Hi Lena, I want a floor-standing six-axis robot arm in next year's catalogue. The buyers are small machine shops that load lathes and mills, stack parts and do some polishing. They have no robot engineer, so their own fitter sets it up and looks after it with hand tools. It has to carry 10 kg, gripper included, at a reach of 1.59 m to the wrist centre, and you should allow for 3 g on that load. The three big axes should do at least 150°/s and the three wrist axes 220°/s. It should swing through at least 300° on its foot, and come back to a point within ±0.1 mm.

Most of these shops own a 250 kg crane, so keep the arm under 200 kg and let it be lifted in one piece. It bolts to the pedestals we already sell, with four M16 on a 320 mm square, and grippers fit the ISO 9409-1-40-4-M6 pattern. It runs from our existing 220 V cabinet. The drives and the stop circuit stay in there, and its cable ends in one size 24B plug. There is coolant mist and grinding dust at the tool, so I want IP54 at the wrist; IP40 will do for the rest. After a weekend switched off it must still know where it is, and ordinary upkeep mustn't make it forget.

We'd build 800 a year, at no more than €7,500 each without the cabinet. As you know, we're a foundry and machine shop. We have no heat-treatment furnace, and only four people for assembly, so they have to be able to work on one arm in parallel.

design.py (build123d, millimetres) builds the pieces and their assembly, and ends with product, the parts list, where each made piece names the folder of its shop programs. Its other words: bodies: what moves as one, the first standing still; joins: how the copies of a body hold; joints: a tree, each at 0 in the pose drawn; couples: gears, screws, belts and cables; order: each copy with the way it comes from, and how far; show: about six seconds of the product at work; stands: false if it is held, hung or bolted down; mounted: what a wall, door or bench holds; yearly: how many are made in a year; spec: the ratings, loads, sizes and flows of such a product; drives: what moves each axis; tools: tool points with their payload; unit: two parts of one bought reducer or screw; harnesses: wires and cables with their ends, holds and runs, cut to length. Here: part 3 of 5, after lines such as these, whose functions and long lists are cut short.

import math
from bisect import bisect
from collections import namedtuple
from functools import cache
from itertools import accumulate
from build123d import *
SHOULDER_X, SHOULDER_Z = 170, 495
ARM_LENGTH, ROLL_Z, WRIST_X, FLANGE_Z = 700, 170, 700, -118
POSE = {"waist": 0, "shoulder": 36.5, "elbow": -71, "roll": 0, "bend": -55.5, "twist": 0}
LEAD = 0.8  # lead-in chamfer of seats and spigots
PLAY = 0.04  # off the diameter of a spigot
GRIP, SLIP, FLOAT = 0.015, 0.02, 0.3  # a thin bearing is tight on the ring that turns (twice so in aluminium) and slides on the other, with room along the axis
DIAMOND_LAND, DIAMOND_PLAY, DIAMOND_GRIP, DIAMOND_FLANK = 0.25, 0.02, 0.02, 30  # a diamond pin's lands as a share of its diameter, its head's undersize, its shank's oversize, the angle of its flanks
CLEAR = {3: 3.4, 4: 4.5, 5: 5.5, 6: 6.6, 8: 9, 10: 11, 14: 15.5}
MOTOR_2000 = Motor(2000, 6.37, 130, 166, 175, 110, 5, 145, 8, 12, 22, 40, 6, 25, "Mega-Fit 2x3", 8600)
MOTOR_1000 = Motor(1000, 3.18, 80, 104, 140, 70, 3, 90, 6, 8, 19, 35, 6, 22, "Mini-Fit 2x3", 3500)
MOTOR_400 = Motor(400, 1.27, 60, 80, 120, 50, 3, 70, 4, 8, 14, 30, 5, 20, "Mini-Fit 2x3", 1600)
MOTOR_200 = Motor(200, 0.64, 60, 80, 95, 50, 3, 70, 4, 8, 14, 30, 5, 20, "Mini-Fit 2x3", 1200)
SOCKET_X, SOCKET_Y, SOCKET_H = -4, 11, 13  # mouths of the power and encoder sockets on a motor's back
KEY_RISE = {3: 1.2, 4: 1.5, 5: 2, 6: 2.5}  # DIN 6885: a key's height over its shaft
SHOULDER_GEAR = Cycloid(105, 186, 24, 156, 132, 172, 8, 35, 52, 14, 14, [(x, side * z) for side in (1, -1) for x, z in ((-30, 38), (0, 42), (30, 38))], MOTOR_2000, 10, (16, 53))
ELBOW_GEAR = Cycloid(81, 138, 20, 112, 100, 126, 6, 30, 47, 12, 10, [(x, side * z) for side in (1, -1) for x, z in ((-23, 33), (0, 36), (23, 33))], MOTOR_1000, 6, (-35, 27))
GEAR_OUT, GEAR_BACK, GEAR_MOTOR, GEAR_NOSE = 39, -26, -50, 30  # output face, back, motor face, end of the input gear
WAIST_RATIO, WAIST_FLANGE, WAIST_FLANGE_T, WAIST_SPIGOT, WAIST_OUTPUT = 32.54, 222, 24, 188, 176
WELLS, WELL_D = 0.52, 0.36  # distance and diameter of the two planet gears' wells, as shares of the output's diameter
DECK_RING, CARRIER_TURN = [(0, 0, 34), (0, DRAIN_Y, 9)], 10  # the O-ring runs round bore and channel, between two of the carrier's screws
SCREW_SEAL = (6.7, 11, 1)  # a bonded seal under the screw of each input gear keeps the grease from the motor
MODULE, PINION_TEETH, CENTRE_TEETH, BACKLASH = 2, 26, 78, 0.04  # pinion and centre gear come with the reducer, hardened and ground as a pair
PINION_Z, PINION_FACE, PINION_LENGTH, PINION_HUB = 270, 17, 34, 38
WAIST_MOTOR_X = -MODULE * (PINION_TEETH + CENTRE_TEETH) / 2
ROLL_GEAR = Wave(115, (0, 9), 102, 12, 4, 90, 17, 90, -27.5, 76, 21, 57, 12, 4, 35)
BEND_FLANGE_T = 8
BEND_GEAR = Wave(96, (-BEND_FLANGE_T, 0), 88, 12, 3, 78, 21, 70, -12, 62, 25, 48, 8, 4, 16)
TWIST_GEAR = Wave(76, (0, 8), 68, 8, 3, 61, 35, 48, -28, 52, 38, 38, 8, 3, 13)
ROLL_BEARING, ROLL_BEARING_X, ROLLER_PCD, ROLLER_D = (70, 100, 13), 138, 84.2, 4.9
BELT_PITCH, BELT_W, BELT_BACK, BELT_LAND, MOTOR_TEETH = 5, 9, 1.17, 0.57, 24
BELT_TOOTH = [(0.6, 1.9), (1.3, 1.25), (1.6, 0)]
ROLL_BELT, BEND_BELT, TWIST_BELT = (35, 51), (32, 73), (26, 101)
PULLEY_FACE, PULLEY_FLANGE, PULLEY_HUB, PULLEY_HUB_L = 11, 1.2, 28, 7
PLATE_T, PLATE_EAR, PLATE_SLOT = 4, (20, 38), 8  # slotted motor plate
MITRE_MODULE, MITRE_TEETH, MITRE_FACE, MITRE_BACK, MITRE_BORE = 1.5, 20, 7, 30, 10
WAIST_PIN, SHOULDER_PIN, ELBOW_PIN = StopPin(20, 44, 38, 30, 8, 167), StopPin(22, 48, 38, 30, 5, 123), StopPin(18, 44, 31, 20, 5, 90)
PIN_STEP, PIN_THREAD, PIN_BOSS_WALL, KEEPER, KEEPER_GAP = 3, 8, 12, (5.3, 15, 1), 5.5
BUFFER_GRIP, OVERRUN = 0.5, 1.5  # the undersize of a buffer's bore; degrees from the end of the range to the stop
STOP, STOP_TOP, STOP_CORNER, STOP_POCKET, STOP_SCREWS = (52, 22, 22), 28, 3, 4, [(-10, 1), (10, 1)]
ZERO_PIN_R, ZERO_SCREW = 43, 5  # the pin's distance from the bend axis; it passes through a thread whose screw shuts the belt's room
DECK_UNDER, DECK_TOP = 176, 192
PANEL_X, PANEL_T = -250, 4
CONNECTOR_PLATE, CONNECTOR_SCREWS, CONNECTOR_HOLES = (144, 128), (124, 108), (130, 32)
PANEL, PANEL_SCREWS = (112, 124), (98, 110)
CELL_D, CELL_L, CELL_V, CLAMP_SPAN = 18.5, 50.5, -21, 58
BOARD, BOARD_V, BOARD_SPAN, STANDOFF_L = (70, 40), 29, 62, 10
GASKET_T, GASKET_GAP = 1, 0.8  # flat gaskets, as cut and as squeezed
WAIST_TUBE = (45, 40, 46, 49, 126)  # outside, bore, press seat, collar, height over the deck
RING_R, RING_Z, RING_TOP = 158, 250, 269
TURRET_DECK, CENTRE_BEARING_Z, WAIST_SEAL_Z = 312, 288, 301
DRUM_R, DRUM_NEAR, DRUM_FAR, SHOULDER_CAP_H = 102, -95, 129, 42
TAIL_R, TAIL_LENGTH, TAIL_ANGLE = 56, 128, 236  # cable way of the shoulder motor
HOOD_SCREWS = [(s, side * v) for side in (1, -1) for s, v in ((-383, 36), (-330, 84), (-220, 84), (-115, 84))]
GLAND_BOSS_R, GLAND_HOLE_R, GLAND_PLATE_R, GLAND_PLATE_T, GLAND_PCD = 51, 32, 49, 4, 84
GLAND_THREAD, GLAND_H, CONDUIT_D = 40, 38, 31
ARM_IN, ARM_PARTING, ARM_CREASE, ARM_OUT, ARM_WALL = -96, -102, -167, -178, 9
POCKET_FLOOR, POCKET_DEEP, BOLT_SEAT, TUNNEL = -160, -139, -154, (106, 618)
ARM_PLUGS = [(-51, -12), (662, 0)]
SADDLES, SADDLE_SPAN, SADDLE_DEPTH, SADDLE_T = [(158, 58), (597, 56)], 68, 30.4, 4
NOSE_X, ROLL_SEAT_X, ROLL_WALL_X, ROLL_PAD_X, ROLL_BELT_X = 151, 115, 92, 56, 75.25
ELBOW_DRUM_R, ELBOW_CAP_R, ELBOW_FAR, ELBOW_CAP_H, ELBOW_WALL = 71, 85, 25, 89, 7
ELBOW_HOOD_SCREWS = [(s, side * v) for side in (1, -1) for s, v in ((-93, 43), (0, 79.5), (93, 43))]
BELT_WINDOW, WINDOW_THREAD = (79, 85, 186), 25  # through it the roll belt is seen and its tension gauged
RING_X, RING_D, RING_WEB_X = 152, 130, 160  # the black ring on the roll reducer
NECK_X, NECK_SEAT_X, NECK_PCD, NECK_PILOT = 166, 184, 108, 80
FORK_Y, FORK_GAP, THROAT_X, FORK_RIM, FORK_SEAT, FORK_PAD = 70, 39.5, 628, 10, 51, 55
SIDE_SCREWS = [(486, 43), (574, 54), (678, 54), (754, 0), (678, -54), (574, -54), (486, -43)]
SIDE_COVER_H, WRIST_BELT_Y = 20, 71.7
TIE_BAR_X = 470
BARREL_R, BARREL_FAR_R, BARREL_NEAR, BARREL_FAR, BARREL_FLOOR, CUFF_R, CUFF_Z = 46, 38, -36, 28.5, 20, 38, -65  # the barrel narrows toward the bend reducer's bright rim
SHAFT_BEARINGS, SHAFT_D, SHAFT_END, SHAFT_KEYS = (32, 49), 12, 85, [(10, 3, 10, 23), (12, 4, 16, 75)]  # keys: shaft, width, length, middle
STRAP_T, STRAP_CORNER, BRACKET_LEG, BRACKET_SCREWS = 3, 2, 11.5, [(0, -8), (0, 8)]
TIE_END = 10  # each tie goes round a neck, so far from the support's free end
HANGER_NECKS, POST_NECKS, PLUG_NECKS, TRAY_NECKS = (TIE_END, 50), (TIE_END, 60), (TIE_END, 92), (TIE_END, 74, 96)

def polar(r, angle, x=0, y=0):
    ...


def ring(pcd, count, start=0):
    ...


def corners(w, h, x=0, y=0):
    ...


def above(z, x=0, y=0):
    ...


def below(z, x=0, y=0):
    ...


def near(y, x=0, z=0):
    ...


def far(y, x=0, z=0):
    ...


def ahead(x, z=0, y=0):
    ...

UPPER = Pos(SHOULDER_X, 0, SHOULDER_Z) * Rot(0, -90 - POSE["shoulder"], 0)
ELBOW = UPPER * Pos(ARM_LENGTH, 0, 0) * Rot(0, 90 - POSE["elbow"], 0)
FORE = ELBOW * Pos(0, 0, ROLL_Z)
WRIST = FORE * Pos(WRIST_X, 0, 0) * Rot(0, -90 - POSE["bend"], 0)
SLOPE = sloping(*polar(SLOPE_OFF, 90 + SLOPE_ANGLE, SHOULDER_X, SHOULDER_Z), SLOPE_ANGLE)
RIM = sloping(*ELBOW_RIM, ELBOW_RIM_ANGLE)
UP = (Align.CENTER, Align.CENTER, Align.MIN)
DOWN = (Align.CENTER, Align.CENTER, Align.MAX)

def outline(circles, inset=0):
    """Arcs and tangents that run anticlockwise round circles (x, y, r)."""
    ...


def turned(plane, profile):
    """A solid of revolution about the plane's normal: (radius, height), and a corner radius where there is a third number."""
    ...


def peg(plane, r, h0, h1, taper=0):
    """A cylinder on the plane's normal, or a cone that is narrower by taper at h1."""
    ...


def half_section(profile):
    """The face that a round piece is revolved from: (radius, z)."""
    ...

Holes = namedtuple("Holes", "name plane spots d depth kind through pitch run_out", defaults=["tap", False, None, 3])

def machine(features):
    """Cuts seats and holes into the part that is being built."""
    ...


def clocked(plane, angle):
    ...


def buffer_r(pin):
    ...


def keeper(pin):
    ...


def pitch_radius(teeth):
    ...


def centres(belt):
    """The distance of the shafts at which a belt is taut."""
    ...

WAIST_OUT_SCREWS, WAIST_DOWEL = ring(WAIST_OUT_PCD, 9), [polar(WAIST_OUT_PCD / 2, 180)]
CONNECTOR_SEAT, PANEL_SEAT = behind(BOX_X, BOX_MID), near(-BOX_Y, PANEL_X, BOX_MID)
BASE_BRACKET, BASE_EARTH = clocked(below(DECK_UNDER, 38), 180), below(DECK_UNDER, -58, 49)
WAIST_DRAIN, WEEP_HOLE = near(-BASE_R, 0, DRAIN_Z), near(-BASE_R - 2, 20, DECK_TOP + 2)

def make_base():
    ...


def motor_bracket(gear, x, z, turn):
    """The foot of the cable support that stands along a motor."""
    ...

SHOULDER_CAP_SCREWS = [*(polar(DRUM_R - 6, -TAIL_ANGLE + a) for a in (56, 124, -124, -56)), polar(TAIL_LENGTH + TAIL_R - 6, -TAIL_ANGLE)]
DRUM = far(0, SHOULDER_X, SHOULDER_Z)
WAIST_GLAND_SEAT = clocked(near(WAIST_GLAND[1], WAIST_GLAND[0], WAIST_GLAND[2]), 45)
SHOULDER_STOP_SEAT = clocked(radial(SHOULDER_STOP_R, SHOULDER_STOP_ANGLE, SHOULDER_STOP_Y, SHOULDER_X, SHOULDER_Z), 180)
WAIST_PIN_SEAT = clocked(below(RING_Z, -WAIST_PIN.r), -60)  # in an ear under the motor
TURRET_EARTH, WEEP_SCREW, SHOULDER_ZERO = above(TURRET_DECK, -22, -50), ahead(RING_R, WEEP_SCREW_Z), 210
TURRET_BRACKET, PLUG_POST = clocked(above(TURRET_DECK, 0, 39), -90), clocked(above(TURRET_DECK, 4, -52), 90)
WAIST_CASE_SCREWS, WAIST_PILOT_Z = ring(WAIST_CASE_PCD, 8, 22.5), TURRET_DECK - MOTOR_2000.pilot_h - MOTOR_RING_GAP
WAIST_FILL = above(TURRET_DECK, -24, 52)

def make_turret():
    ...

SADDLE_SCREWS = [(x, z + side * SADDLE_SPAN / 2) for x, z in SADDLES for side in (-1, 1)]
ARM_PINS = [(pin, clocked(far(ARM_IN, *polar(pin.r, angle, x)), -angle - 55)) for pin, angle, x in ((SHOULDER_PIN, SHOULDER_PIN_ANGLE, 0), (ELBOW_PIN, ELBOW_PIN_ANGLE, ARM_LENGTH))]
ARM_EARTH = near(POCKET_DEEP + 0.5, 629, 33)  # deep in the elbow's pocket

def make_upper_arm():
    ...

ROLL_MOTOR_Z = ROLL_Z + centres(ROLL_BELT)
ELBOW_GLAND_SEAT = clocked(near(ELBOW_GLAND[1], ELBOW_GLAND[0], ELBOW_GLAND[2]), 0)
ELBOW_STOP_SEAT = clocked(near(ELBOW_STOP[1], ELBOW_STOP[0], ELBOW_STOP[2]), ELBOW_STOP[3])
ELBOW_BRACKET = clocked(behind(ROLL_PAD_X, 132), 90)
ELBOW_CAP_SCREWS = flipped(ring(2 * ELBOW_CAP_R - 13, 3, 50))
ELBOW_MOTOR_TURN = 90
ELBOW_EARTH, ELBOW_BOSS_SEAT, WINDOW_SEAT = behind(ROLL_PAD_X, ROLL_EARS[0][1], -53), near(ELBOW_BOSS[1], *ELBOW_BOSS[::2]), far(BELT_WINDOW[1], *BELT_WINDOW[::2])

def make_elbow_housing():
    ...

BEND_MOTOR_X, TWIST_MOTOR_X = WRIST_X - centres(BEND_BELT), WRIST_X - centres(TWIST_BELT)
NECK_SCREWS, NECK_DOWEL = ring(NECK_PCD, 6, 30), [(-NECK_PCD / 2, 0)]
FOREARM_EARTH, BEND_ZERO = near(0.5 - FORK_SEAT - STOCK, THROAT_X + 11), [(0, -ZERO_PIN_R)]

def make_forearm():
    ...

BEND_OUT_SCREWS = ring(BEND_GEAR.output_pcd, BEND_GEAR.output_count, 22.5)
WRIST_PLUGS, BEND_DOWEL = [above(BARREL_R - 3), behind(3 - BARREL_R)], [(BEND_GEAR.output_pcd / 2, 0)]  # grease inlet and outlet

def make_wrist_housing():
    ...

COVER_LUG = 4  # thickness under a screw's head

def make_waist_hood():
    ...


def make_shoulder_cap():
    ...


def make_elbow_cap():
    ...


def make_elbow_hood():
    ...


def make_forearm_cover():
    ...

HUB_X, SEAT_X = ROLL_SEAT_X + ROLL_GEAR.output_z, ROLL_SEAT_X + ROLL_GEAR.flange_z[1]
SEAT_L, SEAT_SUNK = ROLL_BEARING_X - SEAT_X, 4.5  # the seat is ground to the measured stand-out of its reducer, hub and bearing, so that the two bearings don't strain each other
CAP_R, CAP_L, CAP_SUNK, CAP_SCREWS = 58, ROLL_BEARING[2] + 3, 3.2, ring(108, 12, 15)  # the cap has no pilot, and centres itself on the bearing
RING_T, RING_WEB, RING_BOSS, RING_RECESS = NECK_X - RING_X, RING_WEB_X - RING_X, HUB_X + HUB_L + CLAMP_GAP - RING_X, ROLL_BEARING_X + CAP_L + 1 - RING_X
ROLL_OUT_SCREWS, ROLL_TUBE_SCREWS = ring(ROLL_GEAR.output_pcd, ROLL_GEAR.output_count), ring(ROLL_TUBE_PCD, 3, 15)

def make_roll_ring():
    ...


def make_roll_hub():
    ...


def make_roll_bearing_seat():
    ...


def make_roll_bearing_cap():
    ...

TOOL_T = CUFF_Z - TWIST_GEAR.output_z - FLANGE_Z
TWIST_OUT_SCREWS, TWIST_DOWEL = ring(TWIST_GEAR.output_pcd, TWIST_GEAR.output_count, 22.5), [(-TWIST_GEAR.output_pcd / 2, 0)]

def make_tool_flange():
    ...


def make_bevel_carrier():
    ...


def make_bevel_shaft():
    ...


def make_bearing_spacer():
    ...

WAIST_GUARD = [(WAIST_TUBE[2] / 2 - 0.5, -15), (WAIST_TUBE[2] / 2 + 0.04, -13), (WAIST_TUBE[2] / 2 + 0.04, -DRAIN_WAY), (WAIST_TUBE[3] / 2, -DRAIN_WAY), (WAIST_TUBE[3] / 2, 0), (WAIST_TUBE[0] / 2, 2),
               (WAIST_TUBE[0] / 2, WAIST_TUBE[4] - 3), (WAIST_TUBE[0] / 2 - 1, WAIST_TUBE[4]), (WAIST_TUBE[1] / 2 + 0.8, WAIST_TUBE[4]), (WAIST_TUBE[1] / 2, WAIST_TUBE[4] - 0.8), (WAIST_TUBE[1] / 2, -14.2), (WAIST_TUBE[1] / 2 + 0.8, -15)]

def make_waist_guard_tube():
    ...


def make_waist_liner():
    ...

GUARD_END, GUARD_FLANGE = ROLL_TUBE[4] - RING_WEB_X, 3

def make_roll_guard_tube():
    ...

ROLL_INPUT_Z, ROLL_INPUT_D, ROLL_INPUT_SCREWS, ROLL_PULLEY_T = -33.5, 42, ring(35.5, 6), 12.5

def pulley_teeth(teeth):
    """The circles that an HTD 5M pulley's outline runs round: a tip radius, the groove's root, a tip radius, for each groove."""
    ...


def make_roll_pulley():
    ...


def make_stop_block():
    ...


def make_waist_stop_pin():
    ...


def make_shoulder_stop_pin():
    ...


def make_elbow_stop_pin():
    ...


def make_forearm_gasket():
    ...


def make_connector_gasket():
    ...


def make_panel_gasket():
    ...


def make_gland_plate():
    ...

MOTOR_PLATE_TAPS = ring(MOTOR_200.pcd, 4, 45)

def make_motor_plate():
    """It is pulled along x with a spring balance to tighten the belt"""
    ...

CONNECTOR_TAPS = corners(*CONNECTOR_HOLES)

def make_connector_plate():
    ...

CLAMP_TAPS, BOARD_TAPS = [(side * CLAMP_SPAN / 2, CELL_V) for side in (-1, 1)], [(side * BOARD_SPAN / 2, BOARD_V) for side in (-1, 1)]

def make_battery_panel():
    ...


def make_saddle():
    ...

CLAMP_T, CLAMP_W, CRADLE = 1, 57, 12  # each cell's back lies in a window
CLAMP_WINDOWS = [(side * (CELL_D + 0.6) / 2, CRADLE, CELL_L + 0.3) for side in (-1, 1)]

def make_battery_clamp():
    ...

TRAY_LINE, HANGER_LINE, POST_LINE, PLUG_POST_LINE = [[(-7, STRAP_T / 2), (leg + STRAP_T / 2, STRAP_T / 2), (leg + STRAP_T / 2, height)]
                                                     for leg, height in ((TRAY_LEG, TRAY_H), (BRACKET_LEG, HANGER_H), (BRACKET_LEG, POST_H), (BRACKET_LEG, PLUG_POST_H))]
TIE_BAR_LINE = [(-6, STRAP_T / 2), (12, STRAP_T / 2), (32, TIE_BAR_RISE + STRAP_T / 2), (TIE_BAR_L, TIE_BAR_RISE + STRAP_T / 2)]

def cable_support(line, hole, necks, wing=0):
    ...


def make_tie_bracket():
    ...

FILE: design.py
def make_tie_hanger():
    return cable_support(HANGER_LINE, CLEAR[4], HANGER_NECKS)


def make_tie_post():
    return cable_support(POST_LINE, CLEAR[4], POST_NECKS)


def make_plug_post():
    return cable_support(PLUG_POST_LINE, CLEAR[4], PLUG_NECKS)


def make_tie_bar():
    return cable_support(TIE_BAR_LINE, 3, [TIE_END])


def make_encoder_board():
    with BuildPart() as board:
        with BuildSketch():
            Rectangle(*BOARD)
            with GridLocations(BOARD_SPAN, 0, 2, 1):
                Circle(1.6, mode=Mode.SUBTRACT)
        extrude(amount=1.6)
    return board.part


# ======== Bought units ========

def drilled(plane, spots, d, depth):
    """Plain holes and threads in the unit that is being built."""
    machine([Holes("", plane, spots, d, depth, "spot")])


def round_part(profile):
    with BuildPart() as part:
        revolve(half_section(profile), Axis.Z)
    return part.part


def make_key(width, length):
    with BuildPart() as key:
        with BuildSketch():
            SlotOverall(length, width)
        extrude(amount=width)
        chamfer(key.faces().filter_by(Axis.Z).edges(), 0.2)
    return key.part


def key_seat(shaft, key, middle):
    return clocked(ahead(shaft / 2 + KEY_RISE[key] - key, middle), 90).location


def key_on(shaft, key, length, middle):
    return key_seat(shaft, key, middle) * make_key(key, length)


# ---- Spur gears
def flank(module, teeth, backlash, steps=5):
    """Radius and half angle of a 20 degree involute tooth, from root to tip."""
    pitch, pressure = module * teeth / 2, math.radians(20)
    base, root, tip = pitch * math.cos(pressure), pitch - 1.25 * module, pitch + module
    half = (math.pi * module / 2 - backlash) / (2 * pitch) + math.tan(pressure) - pressure
    radii = [root + (tip - root) * k / steps for k in range(steps + 1)]
    return [(r, math.degrees(half - math.tan(a := math.acos(min(base / r, 1))) + a)) for r in radii]


def spur_outline(teeth):
    side, edges = flank(MODULE, teeth, BACKLASH), []
    for angle in (360 * k / teeth for k in range(teeth)):
        rising, falling = [polar(r, angle - a) for r, a in side], [polar(r, angle + a) for r, a in side[::-1]]
        edges += [Edge.make_spline([Vector(p) for p in rising]), Edge.make_three_point_arc(rising[-1], polar(side[-1][0], angle), falling[0]),
                  Edge.make_spline([Vector(p) for p in falling]), Edge.make_line(falling[-1], polar(side[0][0], angle + 360 / teeth - side[0][1]))]
    return Face(Wire(edges))


def keyed_bore(d, key, z0, z1):
    """A bore with its DIN 6885 keyway toward +x."""
    with BuildPart() as bore:
        with BuildSketch(above(z0)):
            Circle(d / 2)
            Rectangle(d / 2 + KEY_RISE[key] + 0.3, key, align=(Align.MIN, Align.CENTER))
        extrude(amount=z1 - z0)
    return bore.part

def make_waist_pinion():
    with BuildPart() as pinion:
        extrude(spur_outline(PINION_TEETH), PINION_FACE, (0, 0, 1))
        Cylinder(PINION_HUB / 2, PINION_LENGTH, align=UP)
        with Locations((0, 0, PINION_LENGTH)):
            CounterSinkHole(MOTOR_2000.shaft / 2, MOTOR_2000.shaft / 2 + 0.5, counter_sink_angle=90)
        add(keyed_bore(MOTOR_2000.shaft, MOTOR_2000.key, 0, PINION_LENGTH), mode=Mode.SUBTRACT)
    return pinion.part


# ---- A servo motor lies behind z = 0: stator, brake, encoder
def make_stator(m):
    back, bore = -0.6 * m.length, m.shaft / 2 + 1.52
    with BuildPart() as stator:
        with BuildSketch():
            Rectangle(m.side, m.side)
            Circle(m.corner / 2, mode=Mode.INTERSECT)
        extrude(amount=-m.flange)
        with BuildSketch():
            RegularPolygon(m.side / 2 - 1, 8, major_radius=False, rotation=22.5)
        extrude(amount=back)
        revolve(half_section([(0, 0), ((m.pilot - PLAY) / 2, 0), ((m.pilot - PLAY) / 2, m.pilot_h - 0.5), (m.pilot / 2 - 0.5, m.pilot_h), (0, m.pilot_h)]), Axis.Z)
        Hole(bore)
        add(peg(Plane.XY, 0.25 * m.side + 0.5, back + 8, -16), mode=Mode.SUBTRACT)
        drilled(Plane.XY, ring(m.pcd, 4, 45), CLEAR[m.screw], m.flange)
    return stator.part


def make_brake(m):
    with BuildPart() as brake:
        with BuildSketch(above(-0.6 * m.length)):
            RegularPolygon(m.side / 2 - 1.5, 8, major_radius=False, rotation=22.5)
            Circle(m.shaft / 2 + 2, mode=Mode.SUBTRACT)
        extrude(amount=-0.22 * m.length)
        add(peg(Plane.XY, 0.32 * m.side, -0.76 * m.length - 0.2, -0.76 * m.length + 3.2), mode=Mode.SUBTRACT)
    return brake.part


def make_encoder(m):
    with BuildPart() as encoder:
        add(turned(Plane.XY, [(0, -m.length), (0.39 * m.side, -m.length, 2), (0.39 * m.side, -0.82 * m.length), (0.3 * m.side, -0.82 * m.length), (0.3 * m.side, 4 - m.length), (0, 4 - m.length)]))
        with Locations((SOCKET_X - 6, SOCKET_Y, 1 - m.length)):  # power and brake
            Box(12, 20 if m is MOTOR_2000 else 16, SOCKET_H + 1, align=DOWN)
        with Locations((SOCKET_X - 6, -SOCKET_Y, 1 - m.length)):
            Box(12, 12, SOCKET_H - 1, align=DOWN)
    return encoder.part


def make_rotor(m):
    r, journal, back, disc, code = m.shaft / 2 - 0.01, m.shaft / 2 + 1.5, -0.6 * m.length, -0.76 * m.length, -0.9 * m.length
    with BuildPart() as rotor:
        revolve(half_section([(0, code), (0.2 * m.side, code), (0.2 * m.side, code + 1), (4, code + 1), (4, disc), (0.3 * m.side, disc), (0.3 * m.side, disc + 3), (journal, disc + 3), (journal, back + 8.05), (0.25 * m.side, back + 8.05),
                              (0.25 * m.side, -16.05), (journal, -16.05), (journal, m.pilot_h + 3), (r, m.pilot_h + 3), (r, m.shaft_l - 0.5), (r - 0.5, m.shaft_l), (0, m.shaft_l)]), Axis.Z)
        add(key_on(m.shaft, m.key, m.key_l, m.shaft_l - m.key_l / 2 - 1))
        if m.shaft > 14:
            drilled(above(m.shaft_l), [(0, 0)], 6, 16)
    return rotor.part


# ---- Cycloidal reducers: the case is on one link, the carrier on the next
def spigot(d, depth):
    """A spigot with its O-ring groove, from its end up to the seat."""
    r = (d - PLAY) / 2
    return [(r - LEAD, -depth), (r, LEAD - depth), (r, -4.8), (d / 2 - 1.6, -4.8), (d / 2 - 1.6, -2), (r, -2), (r, 0)]


def make_cycloid_case(g):
    bore = g.output / 2 + 0.3
    with BuildPart() as case:
        revolve(half_section([(bore, -15), *spigot(g.spigot, 15), (g.flange / 2, 0), (g.flange / 2, g.flange_t), (g.spigot / 2, g.flange_t), (g.spigot / 2, 32), (bore, 32), (bore, 14), (bore - 5, 14), (bore - 5, -8), (bore, -8)]), Axis.Z)
        drilled(above(g.flange_t), ring(g.pcd, 16), CLEAR[g.screw], g.flange_t)
    return case.part


def make_cycloid_carrier(g):
    r = (g.output - PLAY) / 2
    with BuildPart() as carrier:
        revolve(half_section([(g.sleeve / 2 + 0.05, GEAR_BACK), (r, GEAR_BACK), (r, -8.03), (r - 4.72, -8.03), (r - 4.72, 14.03), (r, 14.03), (r, GEAR_OUT - LEAD), (r - LEAD, GEAR_OUT), (13, GEAR_OUT), (13, 0), (g.sleeve / 2 + 0.05, 0)]), Axis.Z)
        drilled(above(GEAR_OUT), g.bolts, g.bolt, 2 * g.bolt - 2)
        drilled(above(GEAR_OUT), [g.dowel_at], g.dowel, g.dowel + 2)
        drilled(above(GEAR_OUT), ring(WELLS * g.output, 2), WELL_D * g.output, 8)
    return carrier.part


def make_input_gear(g):
    m = g.motor
    start, end = GEAR_MOTOR + m.pilot_h + 3, GEAR_MOTOR + m.shaft_l
    with BuildPart() as gear:
        revolve(half_section([(3.3, start), (g.sleeve / 2 - 1, start), (g.sleeve / 2, start + 2), (g.sleeve / 2, -4), (g.sleeve / 2 - 1, -2), (7, -2), (7, GEAR_NOSE), (3.3, GEAR_NOSE)]), Axis.Z)
        with BuildSketch(above(GEAR_NOSE)):
            Polygon(*(polar(r, 360 * k / g.teeth + side * a) for k in range(g.teeth) for side in (-1, 1) for r, a in flank(1.5, g.teeth, BACKLASH, 2)[::-side]), align=None)
            Circle(3.3, mode=Mode.SUBTRACT)
        extrude(amount=-14)
        add(keyed_bore(m.shaft, m.key, start, end + 1), mode=Mode.SUBTRACT)
    return gear.part


WAIST_OUT = RING_Z - DECK_TOP


def make_waist_case():
    bore = WAIST_OUTPUT / 2 + 0.3
    with BuildPart() as case:
        revolve(half_section([(bore, -7), *spigot(WAIST_SPIGOT, 7), (WAIST_FLANGE / 2, 0), (WAIST_FLANGE / 2, WAIST_FLANGE_T), (WAIST_SPIGOT / 2, WAIST_FLANGE_T), (WAIST_SPIGOT / 2, WAIST_OUT - 8), (bore, WAIST_OUT - 8),
                              (bore, 34), (bore - 8, 34), (bore - 8, 6), (bore, 6)]), Axis.Z)
        drilled(above(WAIST_FLANGE_T), WAIST_CASE_SCREWS, CLEAR[8], WAIST_FLANGE_T)
    return case.part


def make_waist_carrier():
    r = (WAIST_OUTPUT - PLAY) / 2
    with BuildPart() as carrier:
        revolve(half_section([(32, -13), (r - 4, -13), (r - 4, 5.97), (r - 7.72, 5.97), (r - 7.72, 34.03), (r, 34.03), (r, WAIST_OUT - LEAD), (r - LEAD, WAIST_OUT), (26, WAIST_OUT), (26, 2), (32, 2)]), Axis.Z)
        drilled(above(WAIST_OUT), WAIST_OUT_SCREWS, 10, 18)
        drilled(above(WAIST_OUT), WAIST_DOWEL, 8.03, 12)
    return carrier.part


def make_centre_gear():
    top = RING_Z - CENTRE_BEARING_Z
    with BuildPart() as gear:
        extrude(Pos(0, 0, RING_Z - PINION_Z - 1) * spur_outline(CENTRE_TEETH), 14, (0, 0, -1))
        revolve(half_section([(0, top - 10), (29.5, top - 10), (30 + GRIP / 2, top - 9.5), (30 + GRIP / 2, top), (32.5, top), (32.5, -20), (31.96, -20), (31.96, 1.96), (0, 1.96)]), Axis.Z)
        Hole(24)
    return gear.part


# ---- Strain wave units with their own crossed roller bearing
def make_wave_housing(w):
    (z0, z1), front, back, bore = w.flange_z, (w.front - PLAY) / 2, (w.back - PLAY) / 2, w.output / 2
    rear = spigot(w.back, -w.back_z) if w is TWIST_GEAR else [(back - LEAD, w.back_z), (back, w.back_z + LEAD), (back, z0)]
    with BuildPart() as housing:
        revolve(half_section([(w.shaft / 2 + 0.04, w.back_z), *rear, (w.flange / 2, z0), (w.flange / 2, z1), (front, z1), (front, w.front_z - LEAD), (front - LEAD, w.front_z),
                              (bore + 0.3, w.front_z), (bore + 0.3, w.front_z - 5), (bore + 2, w.front_z - 5), (bore + 2, 2), (0.72 * bore + 0.3, 2), (0.72 * bore + 0.3, -7), (w.shaft / 2 + 0.04, -7)]), Axis.Z)
        drilled(above(z1), ring(w.pcd, w.count), CLEAR[w.screw], z1 - z0)
    return housing.part


def make_wave_output(w, screws, dowel_at=None, dowel=0):
    r, hole = (w.output - PLAY) / 2, w.shaft / 2 + 0.04 if w is ROLL_GEAR else 0
    with BuildPart() as output:
        revolve(half_section([(hole, 2.04), (r + 1.98, 2.04), (r + 1.98, w.front_z - 5.04), (r, w.front_z - 5.04), (r, w.output_z - 0.5), (r - 0.5, w.output_z), (hole, w.output_z)]), Axis.Z)
        drilled(above(w.output_z), screws, w.output_screw, 9)
        if dowel:
            drilled(above(w.output_z), dowel_at, dowel, 6)
    return output.part


def wave_generator(w):
    return [(w.shaft / 2, -6.96), (0.36 * w.output, -6.96), (0.36 * w.output, 2), (w.shaft / 2, 2)]


def make_roll_input():
    w, r = ROLL_GEAR, (ROLL_INPUT_D - PLAY) / 2
    with BuildPart() as shaft:
        revolve(half_section([(14.5, ROLL_INPUT_Z), (r - 0.5, ROLL_INPUT_Z), (r, ROLL_INPUT_Z + 0.5), (r, w.back_z - 0.4), (w.shaft / 2, w.back_z - 0.4), *wave_generator(w), (w.shaft / 2, w.output_z + 1), (14.5, w.output_z + 1)]), Axis.Z)
        drilled(below(ROLL_INPUT_Z), ROLL_INPUT_SCREWS, 3, 4.5)
    return shaft.part


def make_wave_input(w, d, key, shoulder, length):
    r, end = d / 2 - 0.01, shoulder - length
    with BuildPart() as shaft:
        revolve(half_section([(0, end), (r - 0.5, end), (r, end + 0.5), (r, shoulder), (w.shaft / 2, shoulder), *wave_generator(w), (0, 2)]), Axis.Z)
        if w is TWIST_GEAR:  # its key is loose, and goes in after the shims
            add(key_on(*SHAFT_KEYS[0][:3], CUFF_Z + SHAFT_KEYS[0][3]), mode=Mode.SUBTRACT)
        else:
            add(key_on(d, key, length - 2, shoulder - length / 2))
    return shaft.part


# ---- Belts, pulleys and mitre gears
def on_belt(belt, s, h):
    """The point s along the loop from the middle of the driven pulley's wrap, and h outside the pitch line. The motor is at the origin, the driven pulley on +x."""
    r1, r2, c, length = pitch_radius(MOTOR_TEETH), pitch_radius(belt[0]), centres(belt), belt[1] * BELT_PITCH
    s %= length
    side, s = (1, s) if s <= length / 2 else (-1, length - s)
    a = math.asin((r1 - r2) / c)
    wrap, run = r2 * (math.pi / 2 - a), c * math.cos(a)
    if s < wrap:
        x, y = polar(r2 + h, math.degrees(s / r2), c)
    elif s < wrap + run:
        x, y = polar(s - wrap, 180 - math.degrees(a), *polar(r2 + h, 90 - math.degrees(a), c))
    else:
        x, y = polar(r1 + h, 180 - math.degrees((length / 2 - s) / r1))
    return x, side * y


def belt_phase(belt):
    """The turn at which the motor pulley's grooves take the belt's teeth."""
    return 180 + belt[1] % 2 * 180 / MOTOR_TEETH


def make_belt(belt):
    tooth = [(-u, depth) for u, depth in BELT_TOOTH[::-1]] + BELT_TOOTH
    inside = Wire.make_polygon([on_belt(belt, k * BELT_PITCH + u, -BELT_LAND - depth) for k in range(belt[1]) for u, depth in tooth])
    back = outline([(0, 0, pitch_radius(MOTOR_TEETH) + BELT_BACK), (centres(belt), 0, pitch_radius(belt[0]) + BELT_BACK)])
    with BuildPart() as loop:
        extrude(Pos(0, 0, -BELT_W / 2) * Face(back, [inside]), BELT_W, (0, 0, 1))
    return loop.part


PULLEY_SIDE = PULLEY_FACE / 2 + PULLEY_FLANGE
PULLEY_SCREW, MITRE_SCREW = ahead(PULLEY_HUB / 2, PULLEY_SIDE + 3), ahead(11, MITRE_BACK - 6)


def make_pulley(teeth, bore, key, flanges=2):
    r = pitch_radius(teeth) - BELT_LAND
    with BuildPart() as pulley:
        with BuildSketch(above(-PULLEY_FACE / 2)):
            add(Face(outline(pulley_teeth(teeth))))
        extrude(amount=PULLEY_FACE)
        with Locations(*[(0, 0, PULLEY_FACE / 2), (0, 0, -PULLEY_SIDE)][:flanges]):
            Cylinder(r + 2.5, PULLEY_FLANGE, align=UP)
        with Locations((0, 0, PULLEY_SIDE)):
            Cylinder(PULLEY_HUB / 2, PULLEY_HUB_L, align=UP)
        add(keyed_bore(bore, key, -20, 20), mode=Mode.SUBTRACT)
        drilled(PULLEY_SCREW.offset(1), [(0, 0)], 4, PULLEY_HUB / 2)
    return pulley.part


def make_mitre_gear():
    """The cone's apex is the origin."""
    r, lean = MITRE_MODULE * MITRE_TEETH / 2, math.sqrt(0.5)
    toe, virtual = 1 - MITRE_FACE * lean / r, MITRE_TEETH / lean
    side = [polar(radius, angle, -MITRE_MODULE * virtual / 2) for radius, angle in flank(MITRE_MODULE, virtual, BACKLASH, 4)]
    side = [(side[0][0] - 0.5, side[0][1]), *side]
    heel = [Vector(r + h * lean, way * w, r - h * lean) for way in (1, -1) for h, w in side[::way]]
    root = (r - 1.25 * MITRE_MODULE * lean, r + 1.25 * MITRE_MODULE * lean)
    tooth = Solid.make_loft([Wire.make_polygon([p * f for p in heel]) for f in (toe + 0.01, 0.99)], True)
    with BuildPart() as gear:
        revolve(half_section([(0, toe * root[1]), (toe * root[0], toe * root[1]), root, (11, 2 * r - 11), (11, MITRE_BACK), (0, MITRE_BACK)]), Axis.Z)
        with PolarLocations(0, MITRE_TEETH):
            add(tooth)
        add(keyed_bore(MITRE_BORE, 3, 0, MITRE_BACK), mode=Mode.SUBTRACT)
        drilled(MITRE_SCREW.offset(1), [(0, 0)], 4, 11)
    return gear.part


# ---- Bearings, seals and small standard parts
def make_inner_ring(bore, outside, width):
    return make_washer(bore, bore + 3.8, width)


def make_outer_ring(bore, outside, width):
    """With its balls and seals."""
    r, land, lip = outside / 2, outside / 2 - 1.8, bore / 2 + 1.95
    return round_part([(r, 0), (r, width), (land, width), (land, width - 0.3), (lip, width - 0.3), (lip, 0.3), (land, 0.3), (land, 0)])


CENTRE_BEARING, WRIST_BEARING, SHAFT_BEARING = (60, 78, 10), (50, 65, 7), (SHAFT_D, 24, 6)
BALL_D, BALLS, BALL_PCD, BALL_Z = 4.5, 28, sum(CENTRE_BEARING[:2]) / 2, CENTRE_BEARING[2] / 2


def make_race(bore, outside):
    with BuildPart() as race:
        with BuildSketch(Plane.XZ):
            with Locations(((bore + outside) / 4, BALL_Z)):
                Rectangle((outside - bore) / 2, 2 * BALL_Z)
            chamfer(vertices(), 0.4)
            with Locations((BALL_PCD / 2, BALL_Z)):
                Circle(0.52 * BALL_D, mode=Mode.SUBTRACT)
        revolve(axis=Axis.Z)
    return race.part


def make_ball_cage():
    with BuildPart() as cage:
        with BuildSketch(Plane.XZ):
            with Locations((BALL_PCD / 2, BALL_Z + 0.2 * BALL_D)):
                Rectangle(0.35 * BALL_D, 0.8 * BALL_D)
        revolve(axis=Axis.Z)
        with Locations((0, 0, BALL_Z)):
            with PolarLocations(BALL_PCD / 2, BALLS):
                Sphere(BALL_D / 2)
    return cage.part


ROLLER_R, ROLLER_Z, ROLLER_REACH = ROLLER_PCD / 2, ROLL_BEARING[2] / 2, ROLLER_D * math.sqrt(0.5)


def make_roller_outer_ring():
    (_, outside, width), r = ROLL_BEARING, ROLLER_R + 0.25
    return round_part([(outside / 2, 0), (outside / 2, width), (r, width), (r, ROLLER_Z + ROLLER_REACH - 0.2), (r + ROLLER_REACH - 0.2, ROLLER_Z), (r, ROLLER_Z - ROLLER_REACH + 0.2), (r, 0)])


def make_roller_inner_ring():
    (bore, _, width), r, low, high = ROLL_BEARING, ROLLER_R - 0.25, ROLLER_Z - ROLLER_REACH, ROLLER_Z + ROLLER_REACH
    return round_part([(r, 0), (r, low), (ROLLER_R, low), (ROLLER_R + ROLLER_REACH, ROLLER_Z), (ROLLER_R, high), (r, high), (r, width), (bore / 2, width), (bore / 2, 0)])


def make_shaft_seal(d, outside, w=7):
    """The air side lies on z = 0."""
    r, rim, web = d / 2, outside / 2, 0.28 * w
    return round_part([(rim - 0.5, 0), (rim, 0.7), (rim, w - 0.7), (rim - 0.5, w), (rim - 2.2, w), (rim - 2.2, web), (r + 2.2, web), (r + 2.4, w - 0.5), (r + 1.6, w - 0.5), (r, w - 1.8), (r, w - 2.2), (r + 1.4, web), (r + 1.5, 0)])


def make_o_ring(bore, cord=2):
    with BuildPart() as seal:
        Torus((bore + cord) / 2, cord / 2)
    return seal.part


def make_output_ring(line):
    path = outline(line)
    with BuildPart() as seal:
        with BuildSketch(Plane(path @ 0, z_dir=path % 0)):
            Circle(1)
        sweep(path=path)
    return seal.part


def make_circlip(inner, outer, t):
    with BuildPart() as clip:
        revolve(half_section([(inner / 2, 0), (outer / 2, 0), (outer / 2, t), (inner / 2, t)]), Axis.Z, 320)
    return clip.part


def make_diamond_pin(d, length):
    """Its shank, under z = 0, is pressed in with x toward the joint's axis. The head bears along y only, so it clocks the reducer and leaves the centring to the pilot"""
    r, shank, land = (d - DIAMOND_PLAY) / 2, (d + DIAMOND_GRIP) / 2, DIAMOND_LAND * d / 2
    tip = math.sqrt(r ** 2 - land ** 2) + land / math.tan(math.radians(DIAMOND_FLANK))
    waist = tip * math.tan(math.radians(DIAMOND_FLANK))
    with BuildPart() as pin:
        revolve(half_section([(0, -length / 2), (shank - 0.6, -length / 2), (shank, 0.6 - length / 2), (shank, 0), (r, 0), (r, length / 2 - 0.6), (r - 0.6, length / 2), (0, length / 2)]), Axis.Z)
        with BuildSketch():
            Circle(2 * d)
            Polygon((waist, 0), (0, tip), (-waist, 0), (0, -tip), align=None, mode=Mode.SUBTRACT)
        extrude(amount=length / 2, mode=Mode.SUBTRACT)
    return pin.part


def make_washer(bore, outside, t):
    return round_part([(bore / 2, 0), (outside / 2, 0), (outside / 2, t), (bore / 2, t)])


def socketed(profile, key, depth):
    top = max(z for _, z in profile)
    with BuildPart() as screw:
        revolve(half_section(profile), Axis.Z)
        with BuildSketch(above(top)):
            RegularPolygon(key / 2, 6, major_radius=False)
        extrude(amount=-depth, mode=Mode.SUBTRACT)
    return screw.part


CAP_HEADS = {3: (5.5, 2.5), 4: (7, 3), 5: (8.5, 4), 6: (10, 5), 8: (13, 6), 10: (16, 8), 14: (21, 12)}  # ISO 4762: head, key


@cache
def make_screw(d, length):
    (head, key), r, tip = CAP_HEADS[d], d / 2, min(0.12 * d, 0.6)
    return socketed([(0, -length), (r - tip, -length), (r, tip - length), (r, 0), (head / 2, 0), (head / 2, 0.9 * d), (head / 2 - 0.09 * d, d), (0, d)], key, 0.55 * d)


def make_set_screw():
    return socketed([(0, -5), (1.3, -5), (2, -4.3), (2, 0), (0, 0)], 2, 2)


def make_grease_plug():
    return socketed([(0, -8), (3.5, -8), (4, -7.5), (4, 0), (6, 0), (6, 2.6), (5.6, 3), (0, 3)], 4, 4)


def make_buffer(pin):
    return make_washer(pin.d - BUFFER_GRIP, 2 * buffer_r(pin), pin.buffer)


def make_window_plug():
    r = WINDOW_THREAD / 2
    return socketed([(0, -8), (r - 0.8, -8), (r, -7.2), (r, 0), (r + 3, 0), (r + 3, 2.5), (r + 2, 3.5), (0, 3.5)], 8, 6)


def make_gland():
    with BuildPart() as gland:
        add(turned(Plane.XY, [(0, -13), (GLAND_THREAD / 2, -13), (GLAND_THREAD / 2, 0), (22, 0), (22, GLAND_H, 6), (0, GLAND_H)]))
        for z, t in ((0, 8), (13, 15)):
            with BuildSketch(above(z)):
                RegularPolygon(24, 6, major_radius=False)
                Circle(26.5, mode=Mode.INTERSECT)
            extrude(amount=t)
        Hole(CONDUIT_D / 2)
    return gland.part


def make_gland_nut():
    with BuildPart() as nut:
        with BuildSketch():
            RegularPolygon(25, 6, major_radius=False)
            Circle(GLAND_THREAD / 2, mode=Mode.SUBTRACT)
        extrude(amount=-7)
    return nut.part


def make_standoff():
    with BuildPart() as standoff:
        with BuildSketch():
            RegularPolygon(2.75, 6, major_radius=False)
        extrude(amount=STANDOFF_L)
        Cylinder(1.5, 4, align=DOWN)
        drilled(above(STANDOFF_L), [(0, 0)], 3, 7)
    return standoff.part


def make_cell():
    with BuildPart() as cell:
        Cylinder(CELL_D / 2, CELL_L)
        fillet(cell.edges().filter_by(GeomType.CIRCLE), 1)
    return cell.part


INSERT_DEPTH, MODULE_W = 10, 14.7
MODULES = [(1, 4), (1, 4), (2, 4), (2, 4), (2, 6), (3, 7)]  # columns and rows of contacts: motor 1, motor 2, motors 3 and 4, motors 5 and 6, brakes, encoders


def module_contacts(k):
    across, high = MODULES[k]
    return [(MODULE_W * (k - 3 + (i + 1) / (across + 1)), 30 * ((j + 0.5) / high - 0.5)) for i in range(across) for j in range(high)]


def make_heavy_connector():
    with BuildPart() as housing:
        with BuildSketch():
            RectangleRounded(140, 43, 4)
        extrude(amount=4)
        with BuildSketch():
            RectangleRounded(120, 43, 5)
        extrude(amount=28)
        Box(104, 34, INSERT_DEPTH, align=DOWN)
        with BuildSketch(above(28)):
            RectangleRounded(112, 36, 3)
            with GridLocations(MODULE_W, 0, len(MODULES), 1):
                Rectangle(MODULE_W - 0.7, 32, mode=Mode.SUBTRACT)
            with Locations(*(spot for k in range(len(MODULES)) for spot in module_contacts(k))):
                Rectangle(2, 2)
        extrude(amount=-12, mode=Mode.SUBTRACT)
        for side in (1, -1):  # locking levers
            with BuildSketch(above(12, side * 56)):
                RectangleRounded(36, 49, 3)
                with Locations((-side * 3, 0)):
                    Rectangle(36, 42, mode=Mode.SUBTRACT)
            extrude(amount=11)
        drilled(above(4), CONNECTOR_TAPS, CLEAR[4], 4)
    return housing.part


# ======== Where things sit ========

def at(plane, frame=Location()):
    return frame * plane.location


WAIST_SEAT, WAIST_MOTOR = at(below(RING_Z)), at(below(TURRET_DECK, WAIST_MOTOR_X))
WAIST_CARRIER = Rot(0, 0, CARRIER_TURN) * WAIST_SEAT
PINION = Pos(WAIST_MOTOR_X, 0, PINION_Z) * Rot(0, 0, 180 / PINION_TEETH)
SHOULDER_SEAT, SHOULDER_OUT = at(near(DRUM_NEAR, SHOULDER_X, SHOULDER_Z)), at(near(DRUM_NEAR), UPPER)
SHOULDER_IN = SHOULDER_SEAT * Rot(0, 0, TAIL_ANGLE)
SHOULDER_MOTOR = SHOULDER_IN * Pos(0, 0, GEAR_MOTOR)
ELBOW_SEAT, ELBOW_OUT = at(near(DRUM_NEAR), ELBOW), at(near(DRUM_NEAR, ARM_LENGTH), UPPER)
ELBOW_IN = ELBOW_SEAT * Rot(0, 0, ELBOW_MOTOR_TURN)
ELBOW_MOTOR = ELBOW_IN * Pos(0, 0, GEAR_MOTOR)
ROLL_SEAT, ROLLERS, RING = at(ahead(ROLL_SEAT_X), FORE), at(ahead(ROLL_BEARING_X), FORE), at(ahead(RING_X), FORE)
ROLL_WHEEL = at(below(ROLL_INPUT_Z), ROLL_SEAT)
ROLL_MOTOR = at(clocked(ahead(ROLL_PAD_X - PLATE_T, ROLL_MOTOR_Z), -90), ELBOW)
ROLL_LOOP = at(clocked(ahead(ROLL_BELT_X, ROLL_MOTOR_Z), -90), ELBOW)
BEND_SEAT, BEND_MOTOR, BEND_LOOP = at(near(FORK_SEAT, WRIST_X), FORE), at(far(FORK_PAD, BEND_MOTOR_X), FORE), at(far(WRIST_BELT_Y, BEND_MOTOR_X), FORE)
BEND_WHEEL, TWIST_WHEEL = at(far(WRIST_BELT_Y, WRIST_X), FORE), at(near(-WRIST_BELT_Y, WRIST_X), FORE)
TWIST_SEAT, TWIST_MOTOR, TWIST_LOOP = at(below(CUFF_Z), WRIST), at(near(-FORK_PAD, TWIST_MOTOR_X), FORE), at(near(-WRIST_BELT_Y, TWIST_MOTOR_X), FORE)
BEVEL, MITRE_TURN = at(near(0, WRIST_X), FORE), Rot(0, 0, 180 / MITRE_TEETH + POSE["bend"])
TOOL = TWIST_SEAT * Pos(0, 0, TWIST_GEAR.output_z)
MOTORS = [WAIST_MOTOR, SHOULDER_MOTOR, ELBOW_MOTOR, ROLL_MOTOR * Rot(0, 0, -90), BEND_MOTOR * Rot(0, 0, 90), TWIST_MOTOR * Rot(0, 0, 180)]  # turned so that their sockets face the harness
SPIN = [Rot(0, 0, belt_phase(belt)) for belt in (ROLL_BELT, BEND_BELT, TWIST_BELT)]
MOTOR_WHEELS = [ROLL_LOOP * SPIN[0] * Rot(180, 0, 0), BEND_LOOP * SPIN[1], TWIST_LOOP * SPIN[2]]
MITRES = [BEVEL, at(below(0), WRIST) * MITRE_TURN]
GLANDS = [at(WAIST_GLAND_SEAT), at(ELBOW_GLAND_SEAT, ELBOW)]
STOPS = [at(SHOULDER_STOP_SEAT), at(ELBOW_STOP_SEAT, ELBOW)]
PINS = [at(WAIST_PIN_SEAT), *(at(seat, UPPER) for _, seat in ARM_PINS)]
BUFFERS = [place * Pos(0, 0, pin.out - pin.buffer) for place, pin in zip(PINS, (WAIST_PIN, SHOULDER_PIN, ELBOW_PIN))]
EARTHS = {"base": at(BASE_EARTH), "turret": at(TURRET_EARTH), "upper arm": at(ARM_EARTH, UPPER), "elbow": at(ELBOW_EARTH, ELBOW), "forearm": at(FOREARM_EARTH, FORE)}
LINERS = [at(below(DECK_TOP + WAIST_GUARD[0][1])), at(above(DECK_TOP + WAIST_TUBE[4]))]
CONNECTOR, BATTERY_PANEL, SQUEEZED = at(CONNECTOR_SEAT.offset(GASKET_GAP)), at(PANEL_SEAT.offset(GASKET_GAP)), Pos(0, 0, -(GASKET_GAP + GASKET_T) / 2)
BRACKETS = [at(BASE_BRACKET), at(TURRET_BRACKET), at(ELBOW_BRACKET, ELBOW), at(PLUG_POST),
            at(motor_bracket(SHOULDER_GEAR, SHOULDER_X, SHOULDER_Z, TAIL_ANGLE)), at(motor_bracket(ELBOW_GEAR, 0, 0, ELBOW_MOTOR_TURN), ELBOW)]
SADDLE_PLACES = [at(clocked(far(ARM_OUT + ARM_WALL, x, z), 90), UPPER) for x, z in SADDLES]
TIE_BAR = at(clocked(far(9 - FORK_PAD, TIE_BAR_X), 180), FORE)
SIDES = [at(near(-FORK_Y - GASKET_GAP), FORE), at(far(FORK_Y + GASKET_GAP), FORE)]
PANEL_INSIDE = BATTERY_PANEL * Rot(0, 180, 0)
BOARD_PLACE = PANEL_INSIDE * Pos(0, BOARD_V, STANDOFF_L)
CELLS = [PANEL_INSIDE * Pos(x, CELL_V, CELL_D / 2) * Rot(-90, 0, 0) for x, *_ in CLAMP_WINDOWS]
PLUGS = [at(WAIST_FILL), at(WAIST_DRAIN), SHOULDER_MOTOR * Pos(-MOTOR_2000.side / 2 - 8, 0) * Rot(180, 0, 0), *(at(near(POCKET_FLOOR + 2, x, z), UPPER) for x, z in ARM_PLUGS),
         ELBOW_MOTOR * Pos(-MOTOR_1000.side / 2 - 8, 0) * Rot(180, 0, 0), *(at(seat, WRIST) for seat in WRIST_PLUGS)]

# Socket screws: body, thread, length, the frame that they stand in, the height of their heads in it, and their places.
# All are of class 10.9; those of drives, links and stops, and the set screws, get threadlocker, which is not drawn
# Hardened washers keep the pressure under the heads below what the aluminium links bear for good
HARD_WASHERS = {14: (15, 28, 2.5), 10: (10.5, 20, 2), 8: (8.4, 15, 1.6), 4: (4.3, 9, 0.8)}
BACK = Rot(180, 0, 0)
EARS = [(PLATE_EAR[0], side * PLATE_EAR[1]) for side in (-1, 1)]
SCREWS = {
    "waist carrier": ("base", 10, 30, WAIST_CARRIER, RING_Z - DECK_UNDER, WAIST_OUT_SCREWS),
    "base bracket": ("base", 4, 8, BRACKETS[0], STRAP_T, BRACKET_SCREWS),
    **{f"{link} earth": (link, 5, 8, seat, 1.4, [(0, 0)]) for link, seat in EARTHS.items()},  # on a ring lug and a serrated washer
    "connector plate": ("base", 5, 12, CONNECTOR, PANEL_T, corners(*CONNECTOR_SCREWS)),
    "connector": ("base", 4, 8, CONNECTOR, PANEL_T + 4, CONNECTOR_TAPS),
    "battery panel": ("base", 4, 12, BATTERY_PANEL, PANEL_T, corners(*PANEL_SCREWS)),
    "battery clamp": ("base", 3, 4, PANEL_INSIDE, CLAMP_T, CLAMP_TAPS),
    "board": ("base", 3, 6, PANEL_INSIDE, STANDOFF_L + 1.6, BOARD_TAPS),
    "waist case": ("turret", 8, 40, WAIST_SEAT, WAIST_FLANGE_T, WAIST_CASE_SCREWS),
    "waist motor": ("turret", 8, 25, WAIST_MOTOR * BACK, MOTOR_2000.flange, ring(MOTOR_2000.pcd, 4, 45)),
    "pinion": ("waist rotor", 6, 16, PINION * BACK, 3, [(0, 0)]),
    "shoulder case": ("turret", 8, 40, SHOULDER_SEAT, SHOULDER_GEAR.flange_t, ring(SHOULDER_GEAR.pcd, 16)),
    "shoulder motor": ("turret", 8, 25, SHOULDER_MOTOR * BACK, MOTOR_2000.flange, ring(MOTOR_2000.pcd, 4, 45)),
    "shoulder input": ("shoulder rotor", 6, 50, SHOULDER_IN, GEAR_NOSE + SCREW_SEAL[2], [(0, 0)]),
    "shoulder stop": ("turret", 8, 35, STOPS[0], STOP[2], STOP_SCREWS),
    "waist pin": ("turret", 5, 12, PINS[0], KEEPER[2], keeper(WAIST_PIN)),
    "weep hole": ("turret", 6, 16, at(WEEP_SCREW), 0, [(0, 0)]),
    "turret bracket": ("turret", 4, 8, BRACKETS[1], STRAP_T, BRACKET_SCREWS),
    "plug post": ("turret", 4, 8, BRACKETS[3], STRAP_T, BRACKET_SCREWS),
    "shoulder post": ("turret", 4, 8, BRACKETS[4], STRAP_T, BRACKET_SCREWS),
    "waist gland": ("turret", 4, 10, GLANDS[0], GLAND_PLATE_T, ring(GLAND_PCD, 4)),
    "waist hood": ("turret", 4, 10, at(SLOPE), COVER_LUG, HOOD_SCREWS),
    "shoulder cap": ("turret", 4, 10, at(DRUM), DRUM_FAR + COVER_LUG, SHOULDER_CAP_SCREWS),
    "shoulder output": ("upper arm", 14, 40, at(near(BOLT_SEAT), UPPER), HARD_WASHERS[14][2], SHOULDER_GEAR.bolts),

    "elbow output": ("upper arm", 10, 35, at(near(BOLT_SEAT, ARM_LENGTH), UPPER), HARD_WASHERS[10][2], ELBOW_GEAR.bolts),
    "shoulder pin": ("upper arm", 5, 12, PINS[1], KEEPER[2], keeper(SHOULDER_PIN)),
    "elbow pin": ("upper arm", 5, 12, PINS[2], KEEPER[2], keeper(ELBOW_PIN)),
    "lower saddle": ("upper arm", 4, 20, at(near(ARM_OUT + 1), UPPER), 0, SADDLE_SCREWS[:2]),
    "upper saddle": ("upper arm", 4, 20, at(near(ARM_OUT + 1), UPPER), 0, SADDLE_SCREWS[2:]),
    "elbow case": ("elbow", 6, 35, ELBOW_SEAT, ELBOW_GEAR.flange_t, ring(ELBOW_GEAR.pcd, 16)),
    "elbow motor": ("elbow", 6, 20, ELBOW_MOTOR * BACK, MOTOR_1000.flange, ring(MOTOR_1000.pcd, 4, 45)),
    "elbow input": ("elbow rotor", 6, 55, ELBOW_IN, GEAR_NOSE + SCREW_SEAL[2], [(0, 0)]),
    "elbow stop": ("elbow", 8, 40, STOPS[1], STOP[2], STOP_SCREWS),
    "elbow hanger": ("elbow", 4, 10, BRACKETS[5], STRAP_T, BRACKET_SCREWS),
    "roll case": ("elbow", 4, 30, ROLLERS, -SEAT_SUNK, ring(ROLL_GEAR.pcd, ROLL_GEAR.count)),
    "roll cap": ("elbow", 3, 20, ROLLERS, CAP_L - CAP_SUNK, CAP_SCREWS),
    "roll pulley": ("roll input", 3, 16, ROLL_WHEEL, ROLL_PULLEY_T, ROLL_INPUT_SCREWS),
    "roll motor": ("elbow", 4, 12, ROLL_MOTOR * BACK, MOTOR_400.flange, MOTOR_PLATE_TAPS),
    "roll plate": ("elbow", 5, 16, ROLL_MOTOR * BACK, 1, EARS),
    "elbow bracket": ("elbow", 4, 10, BRACKETS[2], STRAP_T, BRACKET_SCREWS),
    "elbow gland": ("elbow", 4, 10, GLANDS[1], GLAND_PLATE_T, ring(GLAND_PCD, 4)),
    "elbow hood": ("elbow", 4, 10, at(RIM, ELBOW), COVER_LUG, ELBOW_HOOD_SCREWS),
    "elbow cap": ("elbow", 4, 10, at(far(ELBOW_FAR), ELBOW), COVER_LUG, ELBOW_CAP_SCREWS),
    "roll output": ("forearm", 4, 30, RING, RING_WEB, ROLL_OUT_SCREWS),
    "roll tube": ("forearm", 3, 8, RING, RING_WEB + GUARD_FLANGE, ROLL_TUBE_SCREWS),
    "neck": ("forearm", 8, 30, at(ahead(NECK_SEAT_X), FORE), HARD_WASHERS[8][2], NECK_SCREWS),
    "tie bar": ("forearm", 3, 12, at(near(-FORK_PAD, TIE_BAR_X), FORE), 0, BRACKET_SCREWS),
    "bend case": ("forearm", 3, 16, BEND_SEAT * BACK, BEND_FLANGE_T, ring(BEND_GEAR.pcd, BEND_GEAR.count)),
    "carrier": ("forearm", 3, 16, BEVEL, FORK_SEAT + BEND_FLANGE_T, ring(BEND_GEAR.pcd, 6)),
    "zero hole": ("forearm", ZERO_SCREW, 6, BEVEL, FORK_SEAT + BEND_FLANGE_T, BEND_ZERO),
    "bend motor": ("forearm", 4, 12, BEND_MOTOR * BACK, MOTOR_200.flange, MOTOR_PLATE_TAPS),
    "twist motor": ("forearm", 4, 12, TWIST_MOTOR * BACK, MOTOR_200.flange, MOTOR_PLATE_TAPS),
    "bend plate": ("forearm", 5, 16, BEND_MOTOR, PLATE_T + 1, EARS),
    "twist plate": ("forearm", 5, 16, TWIST_MOTOR, PLATE_T + 1, EARS),
    "near cover": ("forearm", 4, 12, SIDES[0], COVER_LUG, SIDE_SCREWS),
    "far cover": ("forearm", 4, 12, SIDES[1], COVER_LUG, SIDE_SCREWS),
    "bend output": ("wrist", 4, 14, at(near(BARREL_FLOOR), WRIST), HARD_WASHERS[4][2], BEND_OUT_SCREWS),
    "twist case": ("wrist", 3, 16, TWIST_SEAT, 8, ring(TWIST_GEAR.pcd, TWIST_GEAR.count)),
    "tool flange": ("flange", 3, 16, TOOL, TOOL_T - 6, TWIST_OUT_SCREWS),
}


def spots_of(job):
    frame, height, spots = SCREWS[job][3:]
    return [frame * Pos(u, v, height) for u, v in spots]


def many(piece, *numbers):
    return [f"{piece}-{k}" for k in numbers]


def named(job):
    """The copies that are the screws of one job."""
    size, jobs = SCREWS[job][1:3], list(SCREWS)
    before = sum(len(SCREWS[other][5]) for other in jobs[:jobs.index(job)] if SCREWS[other][1:3] == size)
    return many("Screw M%dx%d" % size, *range(before + 1, before + len(SCREWS[job][5]) + 1))


def screws(d, length):
    return [place * make_screw(d, length) for job, row in SCREWS.items() if row[1:3] == (d, length) for place in spots_of(job)]


if __name__ == "__main__":
    assembly = Compound(children=[
        Location() * make_base(),  # Base-1
        Location() * make_turret(),  # Turret-1
        UPPER * make_upper_arm(),  # Upper arm-1
        ELBOW * make_elbow_housing(),  # Elbow housing-1
        FORE * make_forearm(),  # Forearm-1
        WRIST * make_wrist_housing(),  # Wrist housing-1
        at(SLOPE) * make_waist_hood(),  # Waist hood-1
        at(DRUM.offset(DRUM_FAR)) * make_shoulder_cap(),  # Shoulder cap-1
        at(far(ELBOW_FAR), ELBOW) * make_elbow_cap(),  # Elbow cap-1
        at(RIM, ELBOW) * make_elbow_hood(),  # Elbow hood-1
        *[place * make_forearm_cover() for place in SIDES],  # Forearm cover
        RING * make_roll_ring(),  # Roll ring-1
        at(ahead(HUB_X), FORE) * make_roll_hub(),  # Roll hub-1
        at(ahead(SEAT_X), FORE) * make_roll_bearing_seat(),  # Roll bearing seat-1
        ROLLERS * make_roll_bearing_cap(),  # Roll bearing cap-1
        TOOL * make_tool_flange(),  # Tool flange-1
        BEVEL * make_bevel_carrier(),  # Bevel carrier-1
        BEVEL * make_bevel_shaft(),  # Bevel shaft-1
        BEVEL * Pos(0, 0, SHAFT_BEARINGS[0] + 6) * make_bearing_spacer(),  # Bearing spacer-1
        Pos(0, 0, DECK_TOP) * make_waist_guard_tube(),  # Waist guard tube-1
        *[place * make_waist_liner() for place in LINERS],  # Waist liner
        RING * Pos(0, 0, RING_WEB) * make_roll_guard_tube(),  # Roll guard tube-1
        ROLL_WHEEL * make_roll_pulley(),  # Roll pulley-1
        *[place * make_stop_block() for place in STOPS],  # Stop block
        PINS[0] * make_waist_stop_pin(),  # Waist stop pin-1
        PINS[1] * make_shoulder_stop_pin(),  # Shoulder stop pin-1
        PINS[2] * make_elbow_stop_pin(),  # Elbow stop pin-1
        *[place * SQUEEZED * make_forearm_gasket() for place in SIDES],  # Forearm gasket
        CONNECTOR * SQUEEZED * make_connector_gasket(),  # Connector gasket-1
        BATTERY_PANEL * SQUEEZED * make_panel_gasket(),  # Panel gasket-1
        *[place * make_gland_plate() for place in GLANDS],  # Gland plate
        *[place * make_motor_plate() for place in (ROLL_MOTOR, BEND_MOTOR, TWIST_MOTOR)],  # Motor plate
        CONNECTOR * make_connector_plate(),  # Connector plate-1
        BATTERY_PANEL * make_battery_panel(),  # Battery panel-1
        PANEL_INSIDE * Pos(0, CELL_V) * make_battery_clamp(),  # Battery clamp-1
        BOARD_PLACE * make_encoder_board(),  # Encoder board-1
        *[place * make_saddle() for place in SADDLE_PLACES],  # Saddle
        *[BRACKETS[k] * make_tie_hanger() for k in (0, 5)],  # Tie hanger
        *[BRACKETS[k] * make_tie_post() for k in (1, 4)],  # Tie post
        BRACKETS[3] * make_plug_post(),  # Plug post-1
        BRACKETS[2] * make_tie_bracket(),  # Tie bracket-1
        TIE_BAR * make_tie_bar(),  # Tie bar-1

        *[place * make_stator(MOTOR_2000) for place in MOTORS[:2]],  # Large stator
        *[place * make_brake(MOTOR_2000) for place in MOTORS[:2]],  # Large brake
        *[place * make_encoder(MOTOR_2000) for place in MOTORS[:2]],  # Large encoder
        *[place * make_rotor(MOTOR_2000) for place in (WAIST_MOTOR * Rot(0, 0, -180 / PINION_TEETH), SHOULDER_MOTOR)],  # Large rotor
        ELBOW_MOTOR * make_stator(MOTOR_1000),  # Elbow stator-1
        ELBOW_MOTOR * make_brake(MOTOR_1000),  # Elbow brake-1
        ELBOW_MOTOR * make_encoder(MOTOR_1000),  # Elbow encoder-1
        ELBOW_MOTOR * make_rotor(MOTOR_1000),  # Elbow rotor-1
        MOTORS[3] * make_stator(MOTOR_400),  # Roll stator-1
        MOTORS[3] * make_brake(MOTOR_400),  # Roll brake-1
        MOTORS[3] * make_encoder(MOTOR_400),  # Roll encoder-1
        ROLL_MOTOR * SPIN[0] * make_rotor(MOTOR_400),  # Roll rotor-1
        *[place * make_stator(MOTOR_200) for place in MOTORS[4:]],  # Wrist stator
        *[place * make_brake(MOTOR_200) for place in MOTORS[4:]],  # Wrist brake
        *[place * make_encoder(MOTOR_200) for place in MOTORS[4:]],  # Wrist encoder
        *[place * make_rotor(MOTOR_200) for place in (BEND_MOTOR * SPIN[1], TWIST_MOTOR * SPIN[2])],  # Wrist rotor

        WAIST_SEAT * make_waist_case(),  # Waist reducer case-1
        WAIST_CARRIER * make_waist_carrier(),  # Waist reducer carrier-1
        WAIST_SEAT * make_centre_gear(),  # Waist centre gear-1
        PINION * make_waist_pinion(),  # Waist pinion-1
        SHOULDER_SEAT * make_cycloid_case(SHOULDER_GEAR),  # Shoulder reducer case-1
        SHOULDER_OUT * make_cycloid_carrier(SHOULDER_GEAR),  # Shoulder reducer carrier-1
        SHOULDER_IN * make_input_gear(SHOULDER_GEAR),  # Shoulder input gear-1
        ELBOW_SEAT * make_cycloid_case(ELBOW_GEAR),  # Elbow reducer case-1
        ELBOW_OUT * make_cycloid_carrier(ELBOW_GEAR),  # Elbow reducer carrier-1
        ELBOW_IN * make_input_gear(ELBOW_GEAR),  # Elbow input gear-1
        ROLL_SEAT * make_wave_housing(ROLL_GEAR),  # Roll reducer housing-1
